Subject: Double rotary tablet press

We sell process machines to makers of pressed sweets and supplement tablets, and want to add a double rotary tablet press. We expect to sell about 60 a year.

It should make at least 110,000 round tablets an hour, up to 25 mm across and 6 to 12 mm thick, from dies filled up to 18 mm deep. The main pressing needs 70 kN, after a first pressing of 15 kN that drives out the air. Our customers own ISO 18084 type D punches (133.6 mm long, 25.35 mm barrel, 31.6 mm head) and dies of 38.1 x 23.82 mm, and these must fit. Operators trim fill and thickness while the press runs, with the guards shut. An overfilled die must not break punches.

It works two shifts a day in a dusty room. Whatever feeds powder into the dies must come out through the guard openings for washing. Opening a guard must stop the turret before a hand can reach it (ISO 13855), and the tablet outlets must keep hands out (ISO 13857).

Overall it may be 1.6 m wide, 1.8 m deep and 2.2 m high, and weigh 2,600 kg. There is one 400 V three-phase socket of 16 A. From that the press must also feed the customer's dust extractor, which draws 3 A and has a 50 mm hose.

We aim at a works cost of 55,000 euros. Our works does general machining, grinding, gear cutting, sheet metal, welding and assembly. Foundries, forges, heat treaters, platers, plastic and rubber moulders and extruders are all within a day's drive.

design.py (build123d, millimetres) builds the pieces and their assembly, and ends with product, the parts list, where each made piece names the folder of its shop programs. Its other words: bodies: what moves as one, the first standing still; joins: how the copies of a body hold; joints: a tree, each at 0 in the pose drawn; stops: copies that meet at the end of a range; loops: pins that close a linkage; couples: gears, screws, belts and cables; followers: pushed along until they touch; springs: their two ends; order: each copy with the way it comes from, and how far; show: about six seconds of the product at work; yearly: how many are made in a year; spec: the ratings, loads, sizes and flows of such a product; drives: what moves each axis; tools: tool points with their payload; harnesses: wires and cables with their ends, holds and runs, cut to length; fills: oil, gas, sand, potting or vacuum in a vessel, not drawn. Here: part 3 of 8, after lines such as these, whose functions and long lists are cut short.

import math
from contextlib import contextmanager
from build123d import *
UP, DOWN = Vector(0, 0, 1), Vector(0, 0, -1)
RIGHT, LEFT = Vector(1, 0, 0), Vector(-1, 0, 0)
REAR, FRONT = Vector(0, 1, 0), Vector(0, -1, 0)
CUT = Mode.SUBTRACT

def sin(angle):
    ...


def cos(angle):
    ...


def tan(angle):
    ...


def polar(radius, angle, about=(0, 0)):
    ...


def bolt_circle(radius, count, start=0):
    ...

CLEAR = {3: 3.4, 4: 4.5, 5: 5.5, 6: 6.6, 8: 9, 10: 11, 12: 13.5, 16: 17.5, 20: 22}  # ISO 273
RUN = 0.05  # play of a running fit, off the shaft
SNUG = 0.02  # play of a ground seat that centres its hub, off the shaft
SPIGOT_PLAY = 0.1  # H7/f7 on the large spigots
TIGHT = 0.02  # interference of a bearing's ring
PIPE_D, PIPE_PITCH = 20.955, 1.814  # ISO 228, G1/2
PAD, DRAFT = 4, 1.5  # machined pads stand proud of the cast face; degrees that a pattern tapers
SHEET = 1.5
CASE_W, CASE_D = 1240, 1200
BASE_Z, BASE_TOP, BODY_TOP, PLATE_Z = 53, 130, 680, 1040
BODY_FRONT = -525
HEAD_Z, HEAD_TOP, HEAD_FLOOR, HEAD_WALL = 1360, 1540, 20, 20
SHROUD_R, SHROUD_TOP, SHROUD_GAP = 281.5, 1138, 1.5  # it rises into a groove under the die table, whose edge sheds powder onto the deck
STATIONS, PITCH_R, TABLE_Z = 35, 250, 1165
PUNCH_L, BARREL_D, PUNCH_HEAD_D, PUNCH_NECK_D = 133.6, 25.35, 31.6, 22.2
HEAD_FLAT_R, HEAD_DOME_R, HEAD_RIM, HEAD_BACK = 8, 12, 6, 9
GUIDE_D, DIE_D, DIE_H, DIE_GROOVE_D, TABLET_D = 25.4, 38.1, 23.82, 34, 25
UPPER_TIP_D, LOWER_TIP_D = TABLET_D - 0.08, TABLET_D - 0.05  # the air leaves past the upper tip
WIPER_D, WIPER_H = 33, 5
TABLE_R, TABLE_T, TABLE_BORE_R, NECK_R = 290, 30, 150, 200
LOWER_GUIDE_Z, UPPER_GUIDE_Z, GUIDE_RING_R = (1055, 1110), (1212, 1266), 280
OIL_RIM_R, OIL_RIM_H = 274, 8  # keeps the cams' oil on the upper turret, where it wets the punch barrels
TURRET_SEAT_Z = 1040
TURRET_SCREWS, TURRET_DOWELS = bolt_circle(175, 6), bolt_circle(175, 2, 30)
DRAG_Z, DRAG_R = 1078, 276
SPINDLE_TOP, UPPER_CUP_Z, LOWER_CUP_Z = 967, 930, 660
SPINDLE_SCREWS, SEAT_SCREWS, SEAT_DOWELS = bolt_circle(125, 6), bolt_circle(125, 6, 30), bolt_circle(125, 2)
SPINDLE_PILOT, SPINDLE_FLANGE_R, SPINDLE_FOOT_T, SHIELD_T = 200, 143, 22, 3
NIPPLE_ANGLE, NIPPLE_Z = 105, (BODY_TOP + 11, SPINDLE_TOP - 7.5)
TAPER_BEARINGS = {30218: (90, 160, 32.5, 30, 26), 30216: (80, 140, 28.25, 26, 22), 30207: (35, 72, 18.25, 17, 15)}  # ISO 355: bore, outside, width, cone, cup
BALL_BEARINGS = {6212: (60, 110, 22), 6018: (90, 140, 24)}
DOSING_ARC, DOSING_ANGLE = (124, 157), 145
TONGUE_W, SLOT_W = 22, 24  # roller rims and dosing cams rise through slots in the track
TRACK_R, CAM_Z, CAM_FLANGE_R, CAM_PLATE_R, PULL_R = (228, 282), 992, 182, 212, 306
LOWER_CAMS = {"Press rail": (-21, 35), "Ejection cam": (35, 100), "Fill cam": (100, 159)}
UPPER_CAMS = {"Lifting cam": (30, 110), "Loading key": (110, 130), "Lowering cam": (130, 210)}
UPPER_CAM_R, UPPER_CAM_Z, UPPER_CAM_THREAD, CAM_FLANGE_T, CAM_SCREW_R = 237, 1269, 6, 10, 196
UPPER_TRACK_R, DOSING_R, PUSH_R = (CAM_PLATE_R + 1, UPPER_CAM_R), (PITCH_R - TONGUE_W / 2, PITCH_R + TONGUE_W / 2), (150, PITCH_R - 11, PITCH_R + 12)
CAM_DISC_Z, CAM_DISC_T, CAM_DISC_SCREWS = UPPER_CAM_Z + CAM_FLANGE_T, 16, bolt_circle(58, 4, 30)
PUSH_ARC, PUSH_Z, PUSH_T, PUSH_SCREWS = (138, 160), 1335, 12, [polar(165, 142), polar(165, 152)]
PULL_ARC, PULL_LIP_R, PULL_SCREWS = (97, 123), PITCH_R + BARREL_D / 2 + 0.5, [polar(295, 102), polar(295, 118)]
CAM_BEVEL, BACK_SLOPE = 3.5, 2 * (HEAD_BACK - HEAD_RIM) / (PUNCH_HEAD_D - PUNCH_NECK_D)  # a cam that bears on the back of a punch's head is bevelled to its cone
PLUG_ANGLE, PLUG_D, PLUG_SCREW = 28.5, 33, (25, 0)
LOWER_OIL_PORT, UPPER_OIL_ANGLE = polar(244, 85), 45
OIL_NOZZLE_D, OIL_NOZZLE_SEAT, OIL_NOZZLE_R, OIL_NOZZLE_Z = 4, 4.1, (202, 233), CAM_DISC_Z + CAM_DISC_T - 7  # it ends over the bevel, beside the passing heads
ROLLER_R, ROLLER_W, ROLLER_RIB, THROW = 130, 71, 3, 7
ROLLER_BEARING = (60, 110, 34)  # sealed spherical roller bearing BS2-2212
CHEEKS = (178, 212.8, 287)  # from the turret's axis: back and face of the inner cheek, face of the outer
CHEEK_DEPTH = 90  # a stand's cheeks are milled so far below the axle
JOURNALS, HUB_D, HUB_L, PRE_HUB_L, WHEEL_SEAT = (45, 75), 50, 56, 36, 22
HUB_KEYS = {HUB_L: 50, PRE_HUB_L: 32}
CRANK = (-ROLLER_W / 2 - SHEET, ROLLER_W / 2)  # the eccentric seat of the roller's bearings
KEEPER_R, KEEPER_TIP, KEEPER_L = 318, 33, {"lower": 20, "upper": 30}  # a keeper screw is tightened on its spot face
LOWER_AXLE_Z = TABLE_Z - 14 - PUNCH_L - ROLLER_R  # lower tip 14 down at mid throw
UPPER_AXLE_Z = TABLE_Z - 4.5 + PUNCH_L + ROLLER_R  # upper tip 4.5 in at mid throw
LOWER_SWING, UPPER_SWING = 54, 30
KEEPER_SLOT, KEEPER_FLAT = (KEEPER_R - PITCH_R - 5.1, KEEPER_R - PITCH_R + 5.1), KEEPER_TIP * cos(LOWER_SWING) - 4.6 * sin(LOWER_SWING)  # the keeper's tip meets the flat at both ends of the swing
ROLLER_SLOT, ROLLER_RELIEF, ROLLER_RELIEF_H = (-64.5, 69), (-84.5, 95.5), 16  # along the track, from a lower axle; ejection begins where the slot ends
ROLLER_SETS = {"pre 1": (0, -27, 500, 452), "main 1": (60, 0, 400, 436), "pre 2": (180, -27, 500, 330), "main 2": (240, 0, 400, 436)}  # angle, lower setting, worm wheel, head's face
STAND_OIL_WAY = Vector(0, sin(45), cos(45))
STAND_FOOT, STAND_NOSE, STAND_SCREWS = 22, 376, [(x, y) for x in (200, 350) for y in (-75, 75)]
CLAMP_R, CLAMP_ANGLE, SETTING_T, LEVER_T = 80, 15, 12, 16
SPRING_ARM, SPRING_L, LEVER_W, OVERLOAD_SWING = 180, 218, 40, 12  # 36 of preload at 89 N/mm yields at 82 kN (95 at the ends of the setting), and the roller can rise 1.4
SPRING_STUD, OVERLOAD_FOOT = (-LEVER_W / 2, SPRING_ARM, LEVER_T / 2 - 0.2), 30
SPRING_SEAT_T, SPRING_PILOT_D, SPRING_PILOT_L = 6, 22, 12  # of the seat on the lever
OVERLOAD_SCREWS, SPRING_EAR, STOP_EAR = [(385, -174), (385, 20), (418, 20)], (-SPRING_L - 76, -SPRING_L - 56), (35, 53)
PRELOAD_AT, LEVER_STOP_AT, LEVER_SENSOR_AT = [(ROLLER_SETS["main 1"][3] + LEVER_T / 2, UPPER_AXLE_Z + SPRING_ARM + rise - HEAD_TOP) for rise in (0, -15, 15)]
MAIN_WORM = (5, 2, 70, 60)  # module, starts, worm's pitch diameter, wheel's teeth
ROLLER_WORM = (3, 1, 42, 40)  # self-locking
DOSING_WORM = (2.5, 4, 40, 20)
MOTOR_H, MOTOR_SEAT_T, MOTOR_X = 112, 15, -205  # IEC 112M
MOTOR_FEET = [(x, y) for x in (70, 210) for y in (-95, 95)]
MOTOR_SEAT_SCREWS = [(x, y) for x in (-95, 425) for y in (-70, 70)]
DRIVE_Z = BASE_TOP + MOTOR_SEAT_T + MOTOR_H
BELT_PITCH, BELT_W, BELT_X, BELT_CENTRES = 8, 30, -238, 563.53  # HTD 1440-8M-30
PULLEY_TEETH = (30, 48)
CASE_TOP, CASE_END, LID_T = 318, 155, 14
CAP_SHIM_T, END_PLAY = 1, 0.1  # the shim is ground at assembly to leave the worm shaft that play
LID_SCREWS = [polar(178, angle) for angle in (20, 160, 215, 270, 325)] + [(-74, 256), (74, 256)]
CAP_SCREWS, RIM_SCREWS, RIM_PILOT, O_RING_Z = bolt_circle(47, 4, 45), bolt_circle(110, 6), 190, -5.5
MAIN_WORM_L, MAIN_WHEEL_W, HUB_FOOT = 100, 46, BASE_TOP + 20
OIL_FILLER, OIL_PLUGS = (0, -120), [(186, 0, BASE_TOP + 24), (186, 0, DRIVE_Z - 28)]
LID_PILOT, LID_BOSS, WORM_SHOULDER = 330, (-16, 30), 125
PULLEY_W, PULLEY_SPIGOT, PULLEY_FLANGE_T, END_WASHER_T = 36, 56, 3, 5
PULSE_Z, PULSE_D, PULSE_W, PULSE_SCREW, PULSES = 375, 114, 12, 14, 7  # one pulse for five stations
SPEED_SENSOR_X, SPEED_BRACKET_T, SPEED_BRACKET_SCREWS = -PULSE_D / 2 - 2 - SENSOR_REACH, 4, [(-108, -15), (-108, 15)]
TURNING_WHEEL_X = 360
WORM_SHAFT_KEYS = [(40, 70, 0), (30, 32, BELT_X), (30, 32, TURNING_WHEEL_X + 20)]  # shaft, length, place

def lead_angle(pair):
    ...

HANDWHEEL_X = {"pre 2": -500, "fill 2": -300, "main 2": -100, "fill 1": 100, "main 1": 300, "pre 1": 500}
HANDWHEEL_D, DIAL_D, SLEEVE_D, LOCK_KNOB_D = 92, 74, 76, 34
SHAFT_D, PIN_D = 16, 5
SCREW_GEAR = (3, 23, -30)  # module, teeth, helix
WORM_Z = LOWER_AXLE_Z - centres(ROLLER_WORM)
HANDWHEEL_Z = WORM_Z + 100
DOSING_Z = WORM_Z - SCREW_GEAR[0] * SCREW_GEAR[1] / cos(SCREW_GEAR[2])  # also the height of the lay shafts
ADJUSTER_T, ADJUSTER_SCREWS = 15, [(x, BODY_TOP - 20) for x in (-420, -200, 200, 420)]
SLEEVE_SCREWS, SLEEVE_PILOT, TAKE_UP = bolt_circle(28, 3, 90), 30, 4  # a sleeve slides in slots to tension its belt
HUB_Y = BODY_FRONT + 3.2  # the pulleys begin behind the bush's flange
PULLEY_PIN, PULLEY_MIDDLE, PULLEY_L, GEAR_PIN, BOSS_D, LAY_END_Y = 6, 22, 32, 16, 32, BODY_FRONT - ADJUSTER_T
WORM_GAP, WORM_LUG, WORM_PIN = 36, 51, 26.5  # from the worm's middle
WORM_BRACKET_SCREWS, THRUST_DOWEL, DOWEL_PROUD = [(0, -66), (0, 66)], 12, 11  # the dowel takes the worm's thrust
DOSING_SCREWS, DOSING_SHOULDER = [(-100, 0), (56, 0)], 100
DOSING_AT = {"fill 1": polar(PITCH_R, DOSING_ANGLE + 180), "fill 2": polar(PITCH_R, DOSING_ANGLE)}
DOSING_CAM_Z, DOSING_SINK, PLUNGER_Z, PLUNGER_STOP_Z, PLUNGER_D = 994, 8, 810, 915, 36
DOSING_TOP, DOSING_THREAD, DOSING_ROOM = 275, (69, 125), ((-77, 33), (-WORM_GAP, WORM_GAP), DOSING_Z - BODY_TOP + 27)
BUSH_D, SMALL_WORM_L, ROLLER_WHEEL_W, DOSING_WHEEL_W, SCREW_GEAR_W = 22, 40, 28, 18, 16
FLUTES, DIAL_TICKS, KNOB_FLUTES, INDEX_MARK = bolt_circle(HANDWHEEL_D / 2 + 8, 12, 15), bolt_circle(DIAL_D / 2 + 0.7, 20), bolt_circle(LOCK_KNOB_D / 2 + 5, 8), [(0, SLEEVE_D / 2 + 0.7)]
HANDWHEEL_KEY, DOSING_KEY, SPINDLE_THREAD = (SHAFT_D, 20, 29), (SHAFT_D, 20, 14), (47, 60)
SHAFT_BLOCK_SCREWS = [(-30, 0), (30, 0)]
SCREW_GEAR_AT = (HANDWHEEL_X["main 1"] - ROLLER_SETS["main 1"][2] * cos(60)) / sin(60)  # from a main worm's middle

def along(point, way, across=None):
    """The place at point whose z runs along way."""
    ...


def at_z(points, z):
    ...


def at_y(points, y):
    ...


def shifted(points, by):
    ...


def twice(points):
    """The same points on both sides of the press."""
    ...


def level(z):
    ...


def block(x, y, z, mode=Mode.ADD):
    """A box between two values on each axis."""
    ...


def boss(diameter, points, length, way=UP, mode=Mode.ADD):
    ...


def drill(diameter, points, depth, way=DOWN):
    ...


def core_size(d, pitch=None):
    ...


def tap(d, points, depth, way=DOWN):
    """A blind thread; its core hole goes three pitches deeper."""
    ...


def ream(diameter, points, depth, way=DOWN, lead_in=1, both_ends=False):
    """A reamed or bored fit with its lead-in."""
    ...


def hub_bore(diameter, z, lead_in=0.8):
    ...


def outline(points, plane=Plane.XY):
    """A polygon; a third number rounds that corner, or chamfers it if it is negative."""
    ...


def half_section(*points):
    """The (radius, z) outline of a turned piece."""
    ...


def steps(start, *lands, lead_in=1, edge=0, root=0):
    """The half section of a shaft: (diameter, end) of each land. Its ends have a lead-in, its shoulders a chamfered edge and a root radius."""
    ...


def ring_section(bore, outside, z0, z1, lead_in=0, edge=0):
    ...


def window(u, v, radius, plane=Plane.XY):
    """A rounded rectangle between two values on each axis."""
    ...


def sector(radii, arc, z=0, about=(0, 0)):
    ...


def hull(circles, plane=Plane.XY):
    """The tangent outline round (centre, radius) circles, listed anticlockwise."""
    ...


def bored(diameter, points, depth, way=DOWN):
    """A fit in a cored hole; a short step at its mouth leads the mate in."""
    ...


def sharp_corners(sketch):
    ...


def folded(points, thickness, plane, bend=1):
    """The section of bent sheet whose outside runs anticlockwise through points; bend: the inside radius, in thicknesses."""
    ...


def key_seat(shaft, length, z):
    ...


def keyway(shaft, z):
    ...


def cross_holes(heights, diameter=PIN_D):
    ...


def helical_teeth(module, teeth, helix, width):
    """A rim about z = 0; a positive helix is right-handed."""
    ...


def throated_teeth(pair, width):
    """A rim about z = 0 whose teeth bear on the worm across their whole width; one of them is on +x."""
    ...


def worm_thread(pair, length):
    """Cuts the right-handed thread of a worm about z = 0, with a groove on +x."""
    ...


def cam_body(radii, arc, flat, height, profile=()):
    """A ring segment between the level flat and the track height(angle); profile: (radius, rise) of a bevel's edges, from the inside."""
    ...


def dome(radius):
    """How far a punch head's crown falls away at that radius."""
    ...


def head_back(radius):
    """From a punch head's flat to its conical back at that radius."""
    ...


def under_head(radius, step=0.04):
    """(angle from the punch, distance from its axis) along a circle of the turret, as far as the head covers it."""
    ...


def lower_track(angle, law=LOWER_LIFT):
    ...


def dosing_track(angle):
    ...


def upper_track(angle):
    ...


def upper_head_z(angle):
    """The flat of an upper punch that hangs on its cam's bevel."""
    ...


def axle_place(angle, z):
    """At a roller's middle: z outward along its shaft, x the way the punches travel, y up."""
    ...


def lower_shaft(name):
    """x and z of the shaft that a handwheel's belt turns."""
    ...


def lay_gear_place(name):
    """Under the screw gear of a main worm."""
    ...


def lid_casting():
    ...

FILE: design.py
def make_gear_case_lid():
    (bottom, top), (_, outside, width) = LID_BOSS, BALL_BEARINGS[6018]
    with BuildPart() as lid:
        add(lid_casting())
        ream(outside - TIGHT, [(0, 0, bottom)], width, UP)
        drill(124, [(0, 0, bottom)], width + 3, UP)
        drill(96, [(0, 0, top)], top - bottom)
        ream(110, [(0, 0, top)], 12)  # seal 90 x 110
        drill(CLEAR[8], at_z(LID_SCREWS, LID_T), LID_T)
        drill(6, at_z(SPEED_BRACKET_SCREWS, LID_T), LID_T)  # M6
        drill(PIPE_D, [(*OIL_FILLER, LID_T)], LID_T)
    return lid.part


def hub_relief():
    """Cored, between the two lands of the bore."""
    with BuildPart() as relief:
        revolve(half_section((0, -22), (32, -22), (37, -12), (37, 0), (32, 10), (0, 10)))
    return relief.part


def make_wheel_hub():
    """z = 0 at the worm's axis."""
    bottom, top, (bore, _, width) = HUB_FOOT - DRIVE_Z, CASE_TOP + LID_BOSS[1] + 4 - DRIVE_Z, BALL_BEARINGS[6018]
    with BuildPart() as hub:
        revolve(steps(bottom, (bore + TIGHT, bottom + width), (104, -26), (246, -8), (RIM_PILOT - SPIGOT_PLAY, 6), (104, CASE_TOP + LID_BOSS[0] - DRIVE_Z), (bore + TIGHT, top), lead_in=2, edge=0.5, root=0.8))
        hub_bore(70, (bottom, top), 1.5)
        add(hub_relief(), mode=CUT)
        keyway(70, (bottom, top))
        drill(10, at_z(RIM_SCREWS, -8), 18)  # M10
    return hub.part


def make_main_wheel():
    half = [(0, MAIN_WHEEL_W / 2), (128, MAIN_WHEEL_W / 2), (126, 8, 2), (RIM_PILOT / 2, 8, -1)]
    with BuildPart() as rim:
        throated_teeth(MAIN_WORM, MAIN_WHEEL_W)
        revolve(half_section(*half, *[(r, -z, *corner) for r, z, *corner in half[::-1]]), mode=CUT)
        drill(CLEAR[10], at_z(RIM_SCREWS, 8), 16)
    return rim.part


def make_main_worm():
    ends = (-MAIN_WORM_L / 2, MAIN_WORM_L / 2)
    with BuildPart() as worm:
        Cylinder(MAIN_WORM[2] / 2 + MAIN_WORM[0], MAIN_WORM_L)
        worm_thread(MAIN_WORM, MAIN_WORM_L)
        hub_bore(40, ends)
        keyway(40, ends)
    return worm.part


def make_worm_shaft():
    """Along the machine's x, z = 0 at the worm's middle."""
    start, end = BELT_X - 19.5, TURNING_WHEEL_X + 39.5
    with BuildPart() as shaft:
        revolve(steps(start, (30 - RUN, BELT_X + 20), (35 + TIGHT, -WORM_SHOULDER), (48, -MAIN_WORM_L / 2), (40 - SNUG, MAIN_WORM_L / 2 - 1), (35 + TIGHT, TURNING_WHEEL_X), (30 - RUN, end), edge=0.5, root=0.6))
        for seat in WORM_SHAFT_KEYS:
            key_seat(*seat)
        tap(10, [(0, 0, start)], 24, UP)
        tap(10, [(0, 0, end)], 24)
    return shaft.part


def make_worm_spacer():
    with BuildPart() as spacer:
        revolve(ring_section(35.1, 48, 0, WORM_SHOULDER - MAIN_WORM_L / 2, 0.5, 0.5))
    return spacer.part


def make_worm_cap():
    reach, pilot = CASE_END + CAP_SHIM_T - END_PLAY / 2 - WORM_SHOULDER - TAPER_BEARINGS[30207][2], (TAPER_BEARINGS[30207][1] - RUN) / 2
    with BuildPart() as cap:
        revolve(half_section((31, -reach, -0.5), (pilot, -reach, -1), (pilot, 0), (57, 0, -0.5), (57, 12, -1), (26, 12, -0.8), (26, 5), (20, 5), (20, 0), (31, 0)))  # seal 35 x 52
        revolve(ring_section(68.8, 2 * pilot, O_RING_Z - 1.4, O_RING_Z + 1.4), mode=CUT)  # O-ring 68 x 2
        drill(CLEAR[8], at_z(CAP_SCREWS, 12), 12)
    return cap.part


def make_cap_shim():
    with BuildPart() as shim:
        revolve(ring_section(TAPER_BEARINGS[30207][1] + 1, 114, 0, CAP_SHIM_T))
        drill(CLEAR[8], at_z(CAP_SCREWS, 0), CAP_SHIM_T, UP)
    return shim.part


def pulley_tip(pitch, teeth):
    return teeth * pitch / 2 / math.pi - {5: 0.57, 8: 0.69}[pitch]


def pulley_teeth(pitch, teeth, z, width):
    """An HTD rim about that height."""
    with BuildSketch(level(z)) as rim:
        Circle(pulley_tip(pitch, teeth))
        with PolarLocations(pulley_tip(pitch, teeth), teeth):
            SlotOverall(0.9 * pitch, 0.68 * pitch, mode=CUT)
    extrude(rim.sketch, width / 2, both=True)


def pulley(teeth, bore, hub, spigot):
    """z = 0 at the belt's middle."""
    with BuildPart() as wheel:
        pulley_teeth(BELT_PITCH, teeth, 0, PULLEY_W)
        revolve(steps(hub[0], (42, hub[1]), lead_in=0.5))
        if spigot:
            revolve(steps(-PULLEY_W / 2 - PULLEY_FLANGE_T, (spigot, PULLEY_W / 2 + PULLEY_FLANGE_T), lead_in=0.4))
        hub_bore(bore, hub)
        keyway(bore, hub)
    return wheel.part


def make_motor_pulley():
    return pulley(PULLEY_TEETH[0], 28, (BELT_X - MOTOR_X, BELT_X - MOTOR_X + 60.5), PULLEY_SPIGOT + 0.07)


def make_pulley_flange():
    with BuildPart() as flange:
        revolve(half_section((PULLEY_SPIGOT / 2, 0, -0.5), (38, 0), (43, 1), (43, PULLEY_FLANGE_T), (PULLEY_SPIGOT / 2, PULLEY_FLANGE_T)))
    return flange.part


def make_worm_pulley():
    return pulley(PULLEY_TEETH[1], 30, (-20, 20), None)


def turning_wheel_casting():
    with BuildPart() as wheel:
        revolve(half_section((0, -2.5), (28, -2.5), (30, 20, 5), (78, 20, 4), (81, 9.5), (102, 9.5), (102.5, 24), (102, 42.5), (81, 42.5), (78, 28, 4), (30, 28, 5), (28, 42.5), (0, 42.5)))
    return wheel.part


def make_turning_wheel():
    with BuildPart() as wheel:
        add(turning_wheel_casting())
        revolve(half_section((0, 0), (60, 0), (60, 12), (100, 12, 4), (100, 40, 4), (0, 40)), mode=Mode.INTERSECT)  # rim and hub are turned
        hub_bore(30, (0, 40))
        keyway(30, (0, 40))
    return wheel.part


def end_washer(diameter):
    with BuildPart() as washer:
        revolve(half_section((CLEAR[10] / 2, 0), (diameter / 2, 0), (diameter / 2, END_WASHER_T, -1), (CLEAR[10] / 2, END_WASHER_T)))
    return washer.part


def make_pulley_washer():
    return end_washer(40)


def make_pulse_wheel():
    with BuildPart() as wheel:
        revolve(steps(-PULSE_W / 2, (PULSE_D, PULSE_W / 2), (90, 22), lead_in=0.5))
        hub_bore(70, (-PULSE_W / 2, 22))
        drill(25, at_z(bolt_circle(PULSE_D / 2 + 1, PULSES), PULSE_W / 2), PULSE_W)
        drill(8, [(0, 0, PULSE_SCREW)], PULSE_D, LEFT)  # M8
    return wheel.part


def make_speed_bracket():
    """On the gear case's lid, about the turret's axis."""
    upright, height = SPEED_SENSOR_X + SPEED_BRACKET_T, PULSE_Z - CASE_TOP - LID_T
    with BuildPart() as bracket:
        extrude(folded([(-120, 0), (upright, 0), (upright, height + 15)], SPEED_BRACKET_T, Plane.XZ), 25, both=True)
        drill(CLEAR[6], at_z(SPEED_BRACKET_SCREWS, 0), SPEED_BRACKET_T, UP)
        drill(12, [(upright, 0, height)], SPEED_BRACKET_T, LEFT)  # M12 x 1
    return bracket.part


def make_motor_seat():
    """x = 0 under the motor's shoulder."""
    with BuildPart() as seat:
        extrude(window((-115, 445), (-112, 112), 10), MOTOR_SEAT_T)
        drill(10, at_z(MOTOR_FEET, 0), MOTOR_SEAT_T, UP)  # M10
        with BuildSketch():
            with Locations(*shifted(MOTOR_SEAT_SCREWS, (0, -5))):
                SlotCenterToCenter(16, CLEAR[10], rotation=90)  # belt take-up
        extrude(amount=MOTOR_SEAT_T, mode=CUT)
    return seat.part


# ---------------------------------------------------------------- Spindle and turret

TABLE_UNDERSIDE = TABLE_Z - TABLE_T
SPINDLE_NUT_Z = LOWER_CUP_Z - TAPER_BEARINGS[30216][2] - SHIELD_T
SHAFT_THREADS = [(80, 2, SPINDLE_NUT_Z - 22, SPINDLE_NUT_Z + 2), (70, 2, TABLE_UNDERSIDE - 2, TABLE_UNDERSIDE + 22)]  # under the lock nuts: diameter, pitch, from, to
MAIN_SHAFT_KEYS = [(70, 100, DRIVE_Z + 25), (80, 80, TURRET_SEAT_Z + 45)]


def nipple_places():
    return [Rot(0, 0, NIPPLE_ANGLE) * along((SPINDLE_FLANGE_R, 0, z), RIGHT) for z in NIPPLE_Z]


def make_spindle_housing():
    foot, pilot, flange, seat = SPINDLE_NUT_Z - 2.75, (SPINDLE_PILOT - RUN) / 2, SPINDLE_FLANGE_R, BODY_TOP + SPINDLE_FOOT_T
    with BuildPart() as housing:
        revolve(half_section((70, foot, -1.5), (pilot, foot, -3), (pilot, BODY_TOP, 1.5), (flange, BODY_TOP, -1), (flange, seat, -1), (106, seat, 4), (96, seat + 20, 20), (96, SPINDLE_TOP - 40, 20), (106, SPINDLE_TOP - 20, 4),
                             (flange, SPINDLE_TOP - 20, -1), (flange, SPINDLE_TOP, -1), (80, SPINDLE_TOP, -1), (80, UPPER_CUP_Z, 1), (70, UPPER_CUP_Z), (70, UPPER_CUP_Z - 12), (80, UPPER_CUP_Z - 30),
                             (80, LOWER_CUP_Z + 40), (62, LOWER_CUP_Z + 12), (62, LOWER_CUP_Z), (70, LOWER_CUP_Z, 1)))
        drill(CLEAR[12], at_z(SPINDLE_SCREWS, BODY_TOP), SPINDLE_FOOT_T, UP)
        drill(10, at_z(SEAT_SCREWS, SPINDLE_TOP), 20)  # M10, also for lifting eyes
        ream(8, at_z(SEAT_DOWELS, SPINDLE_TOP), 16, lead_in=0.5)
        with Locations(*nipple_places()):
            drill(6, [(0, 0, 0)], 8)  # M6
            drill(core_size(6), [(0, 0, 0)], 75)
    return housing.part


def make_grease_shield():
    """Turns with the shaft under the lower bearing and keeps the grease in it."""
    with BuildPart() as shield:
        revolve(ring_section(80.3, 139, 0, SHIELD_T))
    return shield.part


def make_main_shaft():
    top, (lower_nut, upper_nut) = CAM_DISC_Z + 24, SHAFT_THREADS
    with BuildPart() as shaft:
        revolve(steps(DRIVE_Z - 40, (70 - RUN, lower_nut[2]), (80, LOWER_CUP_Z + 5), (86, UPPER_CUP_Z - 5), (90 + TIGHT, UPPER_CUP_Z + TAPER_BEARINGS[30218][2]), (110, TURRET_SEAT_Z),
                      (80 - SNUG, TABLE_UNDERSIDE - 5), (70, upper_nut[3]), (67, CAM_DISC_Z), (60 + TIGHT, top), lead_in=1.5, edge=0.6, root=0.8))
        for seat in MAIN_SHAFT_KEYS:
            key_seat(*seat)
        tap(16, [(0, 0, top)], 32)  # for a lifting eye
    return shaft.part


def stations(z):
    return at_z(bolt_circle(PITCH_R, STATIONS), z)


def make_lower_turret():
    (bottom, top), spigot, rim = LOWER_GUIDE_Z, TABLE_BORE_R - SPIGOT_PLAY / 2, GUIDE_RING_R
    with BuildPart() as turret:
        revolve(half_section((40, TURRET_SEAT_Z, -1.5), (70, TURRET_SEAT_Z, -2), (70, top - 25, -6), (220, top - 25, -6), (220, bottom, -1), (rim, bottom, -1), (rim, DRAG_Z - 3), (DRAG_R - 1, DRAG_Z - 3), (DRAG_R - 1, DRAG_Z + 3),
                             (rim, DRAG_Z + 3), (rim, top, -1), (NECK_R, top, -3), (NECK_R, TABLE_UNDERSIDE), (spigot, TABLE_UNDERSIDE), (spigot, TABLE_UNDERSIDE + 8, -1), (140, TABLE_UNDERSIDE + 8),
                             (140, top, -6), (70, top, -6), (70, TABLE_UNDERSIDE, -2), (40, TABLE_UNDERSIDE, -1)))
        keyway(80, (TURRET_SEAT_Z, TABLE_UNDERSIDE))
        ream(GUIDE_D, stations(bottom), top - bottom, UP, 0.5)
        drill(WIPER_D, stations(top), WIPER_H)
        with PolarLocations(0, STATIONS):
            drill(8, [(PITCH_R, 0, DRAG_Z)], 31, RIGHT)  # drag plugs
        tap(12, at_z(TURRET_SCREWS, TABLE_UNDERSIDE), 26)
        ream(10, at_z(TURRET_DOWELS, TABLE_UNDERSIDE), 16, lead_in=0.5)
    return turret.part


def make_die_table():
    inner, outer, top = SHROUD_R - SHROUD_GAP, SHROUD_R + SHEET + SHROUD_GAP, SHROUD_TOP + SHROUD_GAP  # the shroud's groove
    with BuildPart() as table:
        revolve(ring_section(2 * TABLE_BORE_R, 2 * TABLE_R, TABLE_UNDERSIDE, TABLE_Z, 1, 0.5))
        revolve(half_section((inner, TABLE_UNDERSIDE), (outer, TABLE_UNDERSIDE), (outer, top, 1), (inner, top, 1)), mode=CUT)
        drill(DIE_D, stations(TABLE_Z), DIE_H)
        drill(28, stations(TABLE_Z), TABLE_T)
        with PolarLocations(0, STATIONS):
            drill(12, [(PITCH_R, 0, TABLE_Z - DIE_H / 2)], 41, RIGHT)  # M12 die locks
        drill(CLEAR[12], at_z(TURRET_SCREWS, TABLE_Z), TABLE_T)
        ream(10, at_z(TURRET_DOWELS, TABLE_UNDERSIDE), TABLE_T, UP, 0.5)
    return table.part


def make_upper_turret():
    (bottom, top), spigot = UPPER_GUIDE_Z, TABLE_BORE_R - SPIGOT_PLAY / 2
    with BuildPart() as turret:
        revolve(half_section((140, TABLE_Z - 8), (spigot, TABLE_Z - 8, -1), (spigot, TABLE_Z), (NECK_R, TABLE_Z), (NECK_R, bottom, -6), (GUIDE_RING_R, bottom, -1),
                             (GUIDE_RING_R, top + OIL_RIM_H, -1), (OIL_RIM_R, top + OIL_RIM_H, -1), (OIL_RIM_R, top, -2), (220, top, -1), (220, bottom + 23, -6), (140, bottom + 23, -1)))
        ream(GUIDE_D, stations(top), top - bottom, lead_in=0.5)
        drill(WIPER_D, stations(bottom), WIPER_H, UP)
        drill(CLEAR[12], at_z(TURRET_SCREWS, TABLE_Z), top - TABLE_Z, UP)
        ream(10, at_z(TURRET_DOWELS, TABLE_Z), 18, UP, 0.5)
        tap(12, at_z(bolt_circle(175, 2, 90), bottom + 23), 24)  # for lifting eyes
    return turret.part


def make_drag_plug():
    with BuildPart() as plug:
        revolve(steps(0, (7.8, DRAG_R - PITCH_R - BARREL_D / 2), lead_in=0.5))
    return plug.part


def punch(*tip):
    """ISO 18084 type D, z = 0 on the head's flat."""
    rim, neck, barrel = PUNCH_HEAD_D / 2, PUNCH_NECK_D / 2, BARREL_D / 2
    with BuildPart() as tool:
        with BuildSketch(Plane.XZ):
            with BuildLine():
                ThreePointArc(*[(r, dome(r)) for r in (HEAD_FLAT_R, 12, rim)])
                Polyline((rim, dome(rim)), (rim, HEAD_RIM), (neck, HEAD_BACK), (neck, 20), (barrel, 22), *tip, (0, PUNCH_L), (0, 0), (HEAD_FLAT_R, 0))
            make_face()
        revolve()
    return tool.part


def make_upper_punch():
    tip = UPPER_TIP_D / 2
    return punch((BARREL_D / 2, PUNCH_L - 15), (tip - 1, PUNCH_L - 13), (tip - 1, PUNCH_L - 10), (tip, PUNCH_L - 9), (tip, PUNCH_L))

def make_lower_punch():
    tip = LOWER_TIP_D / 2
    return punch((BARREL_D / 2, PUNCH_L - 31), (tip - 1.5, PUNCH_L - 28), (tip - 1.5, PUNCH_L - 6.5), (tip, PUNCH_L - 5), (tip, PUNCH_L))


def make_die():
    """The lock screw's point bears on the floor and the lower flank of its groove."""
    r, groove, middle = DIE_D / 2, DIE_GROOVE_D / 2, DIE_H / 2
    with BuildPart() as die:
        revolve(half_section((TABLET_D / 2, 0), (r - 1, 0), (r, 1), (r, middle - 7.5), (groove, middle - 5.4), (groove, middle + 5.5), (r, middle + 7.5), (r, DIE_H), (TABLET_D / 2 + 0.2, DIE_H), (TABLET_D / 2, DIE_H - 0.4)))
    return die.part


# ---------------------------------------------------------------- Cams


def cam_screws(arc):
    count = 2 if arc[1] - arc[0] < 30 else 3
    return [polar(CAM_SCREW_R, arc[0] + 5 + (arc[1] - arc[0] - 10) * k / (count - 1)) for k in range(count)]


def butted(arc):
    return arc[0] + 0.02, arc[1] - 0.02


LOWER_CAM_SCREWS = twice([point for arc in LOWER_CAMS.values() for point in cam_screws(arc)])
UPPER_CAM_SCREWS = twice([point for arc in UPPER_CAMS.values() for point in cam_screws(arc)])


def dosing_slot(z, turn=0):
    with BuildSketch(level(z)) as slot:
        add(sector((PITCH_R - SLOT_W / 2, PITCH_R + SLOT_W / 2), (turn + DOSING_ARC[0] - 0.7, turn + DOSING_ARC[1] + 0.7)))
        fillet(slot.vertices(), 4.5)
    return slot.sketch


def cam_seat_casting():
    with BuildPart() as seat:
        with BuildSketch(level(SPINDLE_TOP)) as plan:
            Circle(CAM_PLATE_R)
            for turn in (0, 180):
                add(sector((200, PULL_R), (turn + 90, turn + 154)))
            fillet(sharp_corners(plan), 8)
        extrude(amount=CAM_Z - SPINDLE_TOP)
        boss(TAPER_BEARINGS[30218][1] - SPIGOT_PLAY, [(0, 0, SPINDLE_TOP)], PAD, DOWN)  # spigot
        drill(106, [(0, 0, CAM_Z)], CAM_Z - SPINDLE_TOP + PAD)
    return seat.part


def make_cam_seat():
    thickness = CAM_Z - SPINDLE_TOP
    with BuildPart() as seat:
        add(cam_seat_casting())
        for turn in (0, 180):
            extrude(dosing_slot(CAM_Z, turn), -DOSING_SINK, mode=CUT)
        drill(40, at_z(list(DOSING_AT.values()), CAM_Z), thickness)
        drill(140, [(0, 0, SPINDLE_TOP)], PAD)
        drill(114, [(0, 0, CAM_Z)], thickness)
        drill(130, [(0, 0, CAM_Z)], 12)  # seal 110 x 130
        ream(8, at_z(SEAT_DOWELS, SPINDLE_TOP), thickness, UP, 0.5)
        drill(CLEAR[10], at_z(SEAT_SCREWS, CAM_Z), thickness)
        drill(8, at_z(LOWER_CAM_SCREWS, CAM_Z), thickness)  # M8, also for lifting eyes
        drill(CLEAR[8], at_z(twice(PULL_SCREWS), CAM_Z), thickness)
    return seat.part


def lower_cam_flange(arc):
    extrude(sector((CAM_FLANGE_R, TRACK_R[0] + 1), butted(arc), CAM_Z), CAM_FLANGE_T)
    drill(CLEAR[8], at_z(cam_screws(arc), CAM_Z), CAM_FLANGE_T, UP)


def roller_slot(name):
    plane = Plane(Rot(0, 0, ROLLER_SETS[name][0])).offset(CAM_Z)
    for span, height in ((ROLLER_SLOT, 50), (ROLLER_RELIEF, ROLLER_RELIEF_H)):
        extrude(window((PITCH_R - SLOT_W / 2, PITCH_R + SLOT_W / 2), span, 5.5, plane), height, mode=CUT)


def make_press_rail():
    arc = LOWER_CAMS["Press rail"]
    with BuildPart() as rail:
        extrude(sector(TRACK_R, butted(arc), CAM_Z), lower_track(0) - CAM_Z)
        lower_cam_flange(arc)
        roller_slot("pre 1")
        with Locations(Rot(0, 0, PLUG_ANGLE) * Pos(PITCH_R, 0, CAM_Z)):
            ream(PLUG_D, [(0, 0, 0)], 25, UP, 0.5)
            tap(6, [(*PLUG_SCREW, 0)], 12, UP)
    return rail.part


def make_loading_plug():
    with BuildPart() as plug:
        extrude(hull([((0, 0), 20), (PLUG_SCREW, 8)]), -6)
        boss(PLUG_D - 0.1, [(0, 0, 0)], lower_track(PLUG_ANGLE) - CAM_Z)
        drill(CLEAR[6], [(*PLUG_SCREW, 0)], 6)
    return plug.part


def make_ejection_cam():
    arc = LOWER_CAMS["Ejection cam"]
    with BuildPart() as cam:
        add(cam_body(TRACK_R, butted(arc), CAM_Z, lower_track))
        lower_cam_flange(arc)
        roller_slot("main 1")
        tap(6, [(*LOWER_OIL_PORT, CAM_Z)], 14, UP)
        drill(2.5, [(*LOWER_OIL_PORT, CAM_Z)], 50, UP)  # oils the lower punches' heads
    return cam.part


def make_fill_cam():
    arc = LOWER_CAMS["Fill cam"]
    with BuildPart() as cam:
        add(cam_body(TRACK_R, butted(arc), CAM_Z, lower_track))
        lower_cam_flange(arc)
        extrude(dosing_slot(CAM_Z), 40, mode=CUT)
    return cam.part


def make_dosing_cam():
    with BuildPart() as cam:
        add(cam_body(DOSING_R, DOSING_ARC, DOSING_CAM_Z, dosing_track))
        ream(14, [(*polar(PITCH_R, DOSING_ANGLE), DOSING_CAM_Z)], 14.5, UP, 0.5)
    return cam.part


def pull_down_track(angle):
    def head_z(at):
        return max(lower_track(at + turn) - dome(distance) for turn, distance in under_head(PITCH_R, 0.1))

    return max(head_z(angle + turn) + head_back(distance) + outward * BACK_SLOPE for outward in (0, 1, 2) for turn, distance in under_head(PULL_LIP_R + outward, 0.2)) + 0.6


def make_pull_down_cam():
    """Its lip bears on the backs of the lower punches' heads."""
    bevel = [(PULL_LIP_R + outward, -outward * BACK_SLOPE) for outward in (-0.5, CAM_BEVEL)]
    with BuildPart() as cam:
        extrude(sector((PULL_LIP_R, PULL_R), PULL_ARC, CAM_Z), LOWER_GUIDE_Z[0] - 5 - CAM_Z)
        add(cam_body((PULL_LIP_R - 2, TRACK_R[1] + 1), (PULL_ARC[0] - 1, PULL_ARC[1] + 1), CAM_Z - 1, pull_down_track, bevel), mode=CUT)
        tap(8, at_z(PULL_SCREWS, CAM_Z), 20, UP)
    return cam.part


def make_cam_disc():
    rim, (_, outside, width) = CAM_DISC_Z + CAM_DISC_T, BALL_BEARINGS[6212]
    web, seat, shoulder = rim - PAD, (outside + SNUG) / 2, CAM_DISC_Z + width + 0.8  # the outer ring floats: the taper bearings alone locate the shaft
    with BuildPart() as disc:
        revolve(half_section((seat, CAM_DISC_Z, -1), (CAM_PLATE_R, CAM_DISC_Z, -0.5), (CAM_PLATE_R, rim, -1), (185, rim), (181, web), (75, web, 10), (75, HEAD_Z), (42, HEAD_Z), (42, CAM_DISC_Z + 28), (48, CAM_DISC_Z + 28),
                             (48, shoulder), (seat, shoulder, 1)))
        for turn in (0, 180):
            with BuildSketch(level(web)) as pedestal:
                add(sector((PUSH_R[0], 180), (turn + 136, turn + 158)))
                fillet(pedestal.vertices(), 5)
            extrude(amount=PUSH_Z - web)
            with Locations(Rot(0, 0, turn + UPPER_OIL_ANGLE)):
                tap(6, [(CAM_SCREW_R, 0, rim)], 7.5)
                drill(OIL_NOZZLE_SEAT, [(CAM_SCREW_R, 0, OIL_NOZZLE_Z)], 20, RIGHT)
        drill(CLEAR[UPPER_CAM_THREAD], at_z(UPPER_CAM_SCREWS, CAM_DISC_Z), CAM_DISC_T, UP)
        tap(8, at_z(twice(PUSH_SCREWS), PUSH_Z), 18)
        tap(10, at_z(CAM_DISC_SCREWS, HEAD_Z), 24)
    return disc.part


def make_oil_nozzle():
    with BuildPart() as nozzle:
        revolve(ring_section(OIL_NOZZLE_D - 2, OIL_NOZZLE_D, 0, OIL_NOZZLE_R[1] - OIL_NOZZLE_R[0]))
    return nozzle.part


def upper_cam(name):
    arc, (inner, outer) = UPPER_CAMS[name], UPPER_TRACK_R
    (start, end), edge = butted(arc), upper_track(arc[0])
    with BuildPart() as cam:
        if edge == upper_track(arc[1]):
            top = edge + CAM_BEVEL * BACK_SLOPE
            revolve(Rot(0, 0, start) * half_section((inner, UPPER_CAM_Z), (outer, UPPER_CAM_Z), (outer, edge), (outer - CAM_BEVEL, top), (inner, top)), revolution_arc=end - start)
        else:
            add(cam_body(UPPER_TRACK_R, (start, end), UPPER_CAM_Z, upper_track, [(outer - inward, inward * BACK_SLOPE) for inward in (CAM_BEVEL, -0.5)]))
        extrude(sector((CAM_FLANGE_R, UPPER_TRACK_R[0] + 1), butted(arc), UPPER_CAM_Z), CAM_FLANGE_T)
        drill(UPPER_CAM_THREAD, at_z(cam_screws(arc), UPPER_CAM_Z), CAM_FLANGE_T, UP)  # M6
    return cam.part


def make_lifting_cam():
    return upper_cam("Lifting cam")


def make_loading_key():
    return upper_cam("Loading key")


def make_lowering_cam():
    return upper_cam("Lowering cam")


def push_down_track(angle):
    return max(upper_head_z(angle + turn) - dome(distance) for turn, distance in under_head(PITCH_R, 0.2)) + 0.6


def roller_clearance():
    """The room of the upper pre-compression roller."""
    with BuildPart() as room:
        with Locations(axle_place(180, UPPER_AXLE_Z) * Pos(*polar(THROW, -UPPER_SWING), 0)):
            Cylinder(ROLLER_R + 3, ROLLER_W + 8)
    return room.part


def make_push_down_cam():
    """Bears on the crowns of the upper punches' heads."""
    with BuildPart() as cam:
        add(cam_body(PUSH_R[1:], PUSH_ARC, PUSH_Z + 1, push_down_track))
        extrude(sector(PUSH_R[::2], PUSH_ARC, PUSH_Z), PUSH_T)
        add(roller_clearance(), mode=CUT)
        drill(CLEAR[8], at_z(PUSH_SCREWS, PUSH_Z), PUSH_T, UP)
    return cam.part


# ---------------------------------------------------------------- Rollers


def make_roller():
    bore, hub, rim, rib = (ROLLER_BEARING[1] - TIGHT) / 2, ROLLER_W / 2, TONGUE_W / 2, ROLLER_RIB / 2
    half = [(50, rib), (bore, rib, 1), (bore, hub, -1), (72, hub), (86, rim), (ROLLER_R, rim, -0.5)]
    with BuildPart() as roller:
        revolve(half_section(*half, *[(r, -z, *corner) for r, z, *corner in half[::-1]]))
    return roller.part


def make_roller_spacer():
    """Lies between the inner cheek and the bearings, and sets their end float."""
    with BuildPart() as spacer:
        revolve(ring_section(ROLLER_BEARING[0] + 0.3, 74, 0, SHEET))
    return spacer.part


def eccentric(shoulder, keeper, hub=HUB_L):
    """z = 0 at the roller's middle, the throw on +x; shoulder is measured from the turret's axis, keeper is the side of the keeper screw."""
    start, seat = CHEEKS[0] - PITCH_R, shoulder - PITCH_R
    end = seat + hub - 0.5
    with BuildPart() as shaft:
        revolve(steps(start, (JOURNALS[0] - RUN, CRANK[1]), (JOURNALS[1] - RUN, seat), (HUB_D - RUN, end), lead_in=1.5))
        revolve(Pos(THROW, 0, 0) * half_section((0, CRANK[0]), (ROLLER_BEARING[0] / 2, CRANK[0], -0.4), (ROLLER_BEARING[0] / 2, CRANK[1]), (0, CRANK[1])), Axis((THROW, 0, 0), UP))
        block((-40, 40), (keeper * KEEPER_FLAT, keeper * 40), KEEPER_SLOT, CUT)
        key_seat(HUB_D, HUB_KEYS[hub], seat + hub / 2)
        tap(10, [(0, 0, end)], 24)
    return shaft.part


def make_lower_main_eccentric():
    return eccentric(ROLLER_SETS["main 1"][2] - WHEEL_SEAT, 1)


def make_lower_pre_eccentric():
    return eccentric(ROLLER_SETS["pre 1"][2] - WHEEL_SEAT, 1)


def make_upper_eccentric():
    return eccentric(ROLLER_SETS["pre 1"][3], -1, PRE_HUB_L)


def make_upper_main_eccentric():
    return eccentric(ROLLER_SETS["main 1"][3] + LEVER_T, -1)


def make_short_upper_eccentric():
    return eccentric(ROLLER_SETS["pre 2"][3], -1, PRE_HUB_L)


def make_eccentric_washer():
    return end_washer(58)


def stand_casting():
    """Parted on y = 0, with stock under the foot, on the nose and between the cheeks."""
    (back, inner, outer), axle, nose = CHEEKS, LOWER_AXLE_Z, STAND_NOSE + PAD
    sole, foot, top = BODY_TOP - 5, BODY_TOP + STAND_FOOT + PAD, axle + 70
    side = [(back, sole), (STAND_NOSE, sole), (STAND_NOSE, foot), (318, foot, 8), (318, axle - 95, 20), (nose, axle - 60), (nose, top), (outer - PAD, top), (outer - PAD, foot, 8),
            (inner + PAD, foot, 8), (inner + PAD, top), (back, top), (back, axle - 55), (back + 12, axle - 75, 10), (back + 12, foot, 6), (back, foot)]
    half = [(88, sole), (88, foot - 88 * tan(DRAFT)), (40, foot - 40 * tan(DRAFT), 15), (40, axle - 60, 30), (58, axle - 24, 40), (58, axle + 58, 57.5)]
    with BuildPart() as stand:
        extrude(outline(side, Plane.XZ), 88, both=True, taper=DRAFT)
        extrude(outline([*half, *[(-y, *rest) for y, *rest in half[::-1]]], Plane.YZ), nose, mode=Mode.INTERSECT)
    return stand.part


def make_roller_stand():
    with BuildPart() as stand:
        add(stand_casting())
        block((0, STAND_NOSE), (-100, 100), (BODY_TOP, PLATE_Z), Mode.INTERSECT)
        block(CHEEKS[1:], (-100, 100), (LOWER_AXLE_Z - CHEEK_DEPTH, PLATE_Z), CUT)
        bored(JOURNALS[0], [(CHEEKS[1], 0, LOWER_AXLE_Z)], 50, LEFT)
        bored(JOURNALS[1], [(STAND_NOSE, 0, LOWER_AXLE_Z)], STAND_NOSE - PITCH_R, LEFT)
        drill(5, [(x, 0, LOWER_AXLE_Z) for x in (200, 350)], 70, STAND_OIL_WAY)  # oil holes
        drill(10, [(KEEPER_R, 0, LOWER_AXLE_Z)], 60, UP)  # M10 keeper
        drill(18, [(KEEPER_R, 0, LOWER_AXLE_Z + KEEPER_TIP + KEEPER_L["lower"])], 10, UP)
        drill(20, [(HANDWHEEL_X["main 1"], -60, DOSING_Z)], 120, REAR)  # a lay shaft passes
        drill(CLEAR[12], at_z(STAND_SCREWS, BODY_TOP), STAND_FOOT, UP)
        drill(22, at_z(STAND_SCREWS, BODY_TOP + STAND_FOOT), PAD, UP)  # spot faces
    return stand.part


def make_setting_plate(hub=PRE_HUB_L):
    """Keyed to an upper eccentric; the slot's ends limit the punch entry."""
    arc = [CLAMP_ANGLE + UPPER_SWING * k for k in (-1, 0, 1)]
    with BuildPart() as plate:
        extrude(hull([((0, 0), 42), (polar(CLAMP_R, arc[0]), 22), (polar(CLAMP_R, arc[2]), 22)]), SETTING_T)
        extrude(sector((40, CLAMP_R + 22), arc[::2]), SETTING_T)
        boss(76, [(0, 0, 0)], hub)
        with BuildSketch():
            SlotArc(Edge.make_three_point_arc(*[polar(CLAMP_R, angle) for angle in arc]), 16.2)
        extrude(amount=SETTING_T, mode=CUT)
        hub_bore(HUB_D, (0, hub))
        keyway(HUB_D, (0, hub))
    return plate.part


def make_main_setting_plate():
    return make_setting_plate(HUB_L)


def make_overload_lever():
    thickness = LEVER_T - 0.2
    with BuildPart() as lever:
        with BuildSketch() as plan:
            add(hull([((0, 0), 53), (polar(CLAMP_R, CLAMP_ANGLE), 22)]))
            add(outline([(-40, 30), (40, 30), (LEVER_W / 2, 110), (LEVER_W / 2, SPRING_ARM + 30), (-LEVER_W / 2, SPRING_ARM + 30), (-LEVER_W / 2, 110)]))
            fillet(sharp_corners(plan), 9)
        extrude(amount=thickness)
        hub_bore(JOURNALS[1], (0, thickness))
        drill(16, [(*polar(CLAMP_R, CLAMP_ANGLE), 0)], thickness, UP)  # M16
        tap(8, [SPRING_STUD], 15, RIGHT)
    return lever.part


def make_overload_bracket():
    """On the head, about the turret's axis; its foot passes between a column's nut and the lever, and its ears carry the preload screw, the stop screw and the sensor."""
    height = round(LEVER_SENSOR_AT[1] + 15)
    with BuildPart() as bracket:
        extrude(outline([(425, SPRING_EAR[0], 5), (463, SPRING_EAR[0], 5), (463, -85, 5), (430, -85, 11), (430, STOP_EAR[0], 11), (463, STOP_EAR[0]),
                         (463, STOP_EAR[1], 5), (370, STOP_EAR[1], 5), (370, -188, 5), (425, -188, 15)]), height)
        block((360, 470), (SPRING_EAR[1], STOP_EAR[0]), (OVERLOAD_FOOT, height), CUT)
        drill(CLEAR[10], at_z(OVERLOAD_SCREWS, 0), OVERLOAD_FOOT, UP)
        drill(16, at_y([PRELOAD_AT], SPRING_EAR[0]), 20, REAR)  # M16
        drill(12, at_y([LEVER_STOP_AT, LEVER_SENSOR_AT], STOP_EAR[0]), 18, REAR)  # M12, M12 x 1
    return bracket.part


def make_lever_spring_seat():
    with BuildPart() as seat:
        revolve(steps(-18, (8, -8.5), (6, -SPRING_SEAT_T), (48, 0), (SPRING_PILOT_D, SPRING_PILOT_L), edge=0.5))  # M8 stud
    return seat.part


def make_fixed_spring_seat():
    """Its long pilot guides the spring and stops the lever."""
    near = LEVER_W / 2 + SPRING_SEAT_T
    swung = (near + SPRING_PILOT_L) * cos(OVERLOAD_SWING) + (SPRING_ARM + SPRING_PILOT_D / 2 - 1) * sin(OVERLOAD_SWING)  # the edge of the lever's pilot
    with BuildPart() as seat:
        revolve(steps(-12, (48, 0), (SPRING_PILOT_D, round(near + SPRING_L - swung, 1)), edge=0.5))
        drill(CLEAR[16], [(0, 0, -12)], 5, UP)
    return seat.part


# ---------------------------------------------------------------- Adjusters
# Handwheel pieces have z outward from the front panel's face.

ADJUSTER_BACK, SLEEVE_NOSE = -CASE_D / 2 - BODY_FRONT, 11


def make_handwheel():
    rim, dial = HANDWHEEL_D / 2, DIAL_D / 2
    with BuildPart() as wheel:
        revolve(half_section((SHAFT_D / 2, 14.2, -0.5), (15, 14.2), (15, 11.5), (dial, 11.5, -0.3), (dial, 38, 1.5), (rim, 43, 1), (rim, 54, 1.5), (rim - 6, 54, 1), (32, 36, 4.5), (26, 36, 4.5), (18, 45), (SHAFT_D / 2, 45)))
        drill(20, at_z(FLUTES, 55), 16)  # finger flutes
        drill(2, at_z(DIAL_TICKS, 20.5), 10)
        keyway(SHAFT_D, (14, 45))
    return wheel.part


def make_lock_knob():
    with BuildPart() as knob:
        revolve(half_section((0, 45), (15, 45), (15, 48), (11, 51), (11, 55), (LOCK_KNOB_D / 2, 57), (LOCK_KNOB_D / 2, 69, 1.5), (0, 69)))
        drill(12, at_z(KNOB_FLUTES, 69), 14)
        drill(12, [(0, 0, 45)], 17.7, UP)  # M12
        drill(core_size(12), [(0, 0, 45)], 20.5, UP)
    return knob.part


def make_handwheel_sleeve():
    flange, end = ADJUSTER_BACK + ADJUSTER_T, SLEEVE_NOSE
    with BuildPart() as housing:
        revolve(steps(ADJUSTER_BACK, (SLEEVE_PILOT - RUN, flange), (70, flange + 10), (40, -6), (SLEEVE_D, end), lead_in=0.5, edge=0.5))
        hub_bore(BUSH_D, (ADJUSTER_BACK, end), 0.5)
        drill(6, at_z(SLEEVE_SCREWS, flange), 10, UP)  # M6
        drill(2, at_z(INDEX_MARK, end), 9)
    return housing.part


def make_handwheel_spindle():
    hub, (relief, tip) = -CASE_D / 2 - HUB_Y, SPINDLE_THREAD
    with BuildPart() as shaft:
        revolve(steps(hub - PULLEY_L, (SHAFT_D - RUN, relief - 4), (9.4, relief), (12, tip), lead_in=1.2, edge=0.5))  # M12 for the lock knob
        key_seat(*HANDWHEEL_KEY)
        cross_holes([hub - PULLEY_PIN])
    return shaft.part


def take_up_slots():
    with BuildSketch() as slots:
        with Locations(*[(x, HANDWHEEL_Z) for x in HANDWHEEL_X.values()]):
            SlotCenterToCenter(TAKE_UP, SLEEVE_PILOT, rotation=90)
            with Locations(*SLEEVE_SCREWS):
                SlotCenterToCenter(TAKE_UP, CLEAR[6], rotation=90)
    return slots.sketch


def make_adjuster_plate():
    """Drawn flat, with the machine's x and z as x and y."""
    with BuildPart() as plate:
        extrude(outline([(-440, BODY_TOP - 45, 10), (440, BODY_TOP - 45, 10), (545, WORM_Z - 45, 20), (545, HANDWHEEL_Z + 45, 20), (-545, HANDWHEEL_Z + 45, 20), (-545, WORM_Z - 45, 20)]), ADJUSTER_T)
        for span in ((-420, -310), (-40, 100)):
            extrude(window(span, (BODY_TOP + 15, HANDWHEEL_Z - 55), 20), ADJUSTER_T, mode=CUT)
        extrude(take_up_slots(), ADJUSTER_T, mode=CUT)
        ream(BUSH_D, at_z(map(lower_shaft, HANDWHEEL_X), 0), ADJUSTER_T, UP, 0.5)
        drill(CLEAR[12], at_z(ADJUSTER_SCREWS, 0), ADJUSTER_T, UP)
    return plate.part


def make_screw_gear():
    """Two of them mesh with their shafts at 60 degrees."""
    with BuildPart() as gear:
        helical_teeth(*SCREW_GEAR, SCREW_GEAR_W)
        revolve(steps(0, (BOSS_D, 24), lead_in=0.5))
        hub_bore(SHAFT_D, (-SCREW_GEAR_W / 2, 24), 0.5)
        cross_holes([GEAR_PIN])
    return gear.part


def small_worm(pair):
    half = WORM_GAP - 3.1
    with BuildPart() as worm:
        Cylinder(pair[2] / 2 + pair[0], SMALL_WORM_L)
        worm_thread(pair, SMALL_WORM_L)
        revolve(steps(-half, (BOSS_D, half), lead_in=0.5))
        hub_bore(SHAFT_D, (-half, half), 0.5)
        cross_holes([WORM_PIN])
    return worm.part


def make_roller_worm():
    return small_worm(ROLLER_WORM)


def make_dosing_worm():
    return small_worm(DOSING_WORM)


def make_roller_worm_wheel():
    hub = (-WHEEL_SEAT, HUB_L - WHEEL_SEAT)
    with BuildPart() as wheel:
        throated_teeth(ROLLER_WORM, ROLLER_WHEEL_W)
        revolve(steps(hub[0], (80, hub[1]), lead_in=0.5))
        hub_bore(HUB_D, hub)
        keyway(HUB_D, hub)
    return wheel.part


def make_dosing_worm_wheel():
    hub = (-DOSING_WHEEL_W / 2, 26.8)
    with BuildPart() as wheel:
        helical_teeth(DOSING_WORM[0], DOSING_WORM[3], lead_angle(DOSING_WORM), DOSING_WHEEL_W)
        revolve(steps(0, (30, hub[1]), lead_in=0.5))
        hub_bore(SHAFT_D, hub, 0.5)
        keyway(SHAFT_D, hub)
    return wheel.part


def make_worm_bracket():
    height = WORM_Z - BODY_TOP
    half = [(80, 0), (80, 15, -1), (28, 15, 10), (28, 60, 10), (WORM_LUG, 82), (WORM_LUG, height + 20, -2), (WORM_GAP, height + 20, -2), (WORM_GAP, 96, 9)]
    with BuildPart() as bracket:
        extrude(outline([*half, *[(-y, *rest) for y, *rest in half[::-1]]], Plane.YZ), 20, both=True)
        drill(BUSH_D, [(0, -WORM_LUG, height)], 2 * WORM_LUG, REAR)
        drill(CLEAR[10], at_z(WORM_BRACKET_SCREWS, 15), 15)
        ream(THRUST_DOWEL, [(0, 0, 0)], THRUST_DOWEL + 4, UP)
    return bracket.part


def make_shaft_block():
    height = DOSING_Z - BODY_TOP
    half = [(38, 0), (38, 12, -1), (17, 12, 5.5), (17, height + 17, 8)]
    with BuildPart() as bearing:
        extrude(outline([*half, *[(-x, *rest) for x, *rest in half[::-1]]], Plane.XZ), 10, both=True)
        ream(BUSH_D, [(0, -10, height)], 20, REAR, 0.5)
        drill(CLEAR[8], at_z(SHAFT_BLOCK_SCREWS, 12), 12)
    return bearing.part


def pinned_shaft(start, end, pins):
    with BuildPart() as shaft:
        revolve(steps(start, (SHAFT_D - RUN, end), lead_in=0.4))
        cross_holes(pins)
    return shaft.part


def worm_spindle(y):
    """From a worm at that y to the front; z = 0 at the worm's middle."""
    return pinned_shaft(-WORM_LUG, y - LAY_END_Y, [WORM_PIN, y - HUB_Y - PULLEY_PIN])


def make_pre_worm_spindle():
    return worm_spindle(0)


def make_main_worm_spindle():
    return pinned_shaft(-WORM_LUG, SCREW_GEAR_AT + 24, [WORM_PIN, SCREW_GEAR_AT + GEAR_PIN])


def make_front_dosing_spindle():
    return worm_spindle(DOSING_AT["fill 1"][1])


def make_rear_dosing_spindle():
    return worm_spindle(DOSING_AT["fill 2"][1])


def main_lay_shaft(name):
    """z = 0 at its screw gear."""
    y = lay_gear_place(name).position.Y
    return pinned_shaft(-8, y - LAY_END_Y, [GEAR_PIN, y - HUB_Y - PULLEY_PIN])


def make_long_lay_shaft():
    return main_lay_shaft("main 1")


def make_short_lay_shaft():
    return main_lay_shaft("main 2")


def dosing_nipple_place():
    return Rot(0, 0, 225) * along((28, 0, DOSING_SHOULDER + 16), RIGHT)


def dosing_housing_casting():
    """Parted under its foot, with stock there, on top and in the worm's room."""
    (x0, x1), (y0, y1), ceiling = DOSING_ROOM
    with BuildPart() as housing:
        extrude(window((-87, 43), (-52, 52), 12, level(-2.5)), 86.5, taper=DRAFT)
        extrude(hull([(point, 14) for point in DOSING_SCREWS], level(-2.5)), 19.5, taper=DRAFT)
        fillet([edge for edge in housing.edges(Select.NEW) if edge.center().Z > 0], 3)
        revolve(half_section((0, 80), (38, 80), (38, 84), (31, 84, 6), (27, DOSING_TOP + 2.5), (0, DOSING_TOP + 2.5)))
        extrude(window((x0 + 2, x1 - 2), (y0 + 2, y1 - 2), 10, level(-2.5)), ceiling, taper=2, mode=CUT)
        fillet(housing.edges(Select.LAST).group_by(Axis.Z)[-1], 3)
    return housing.part
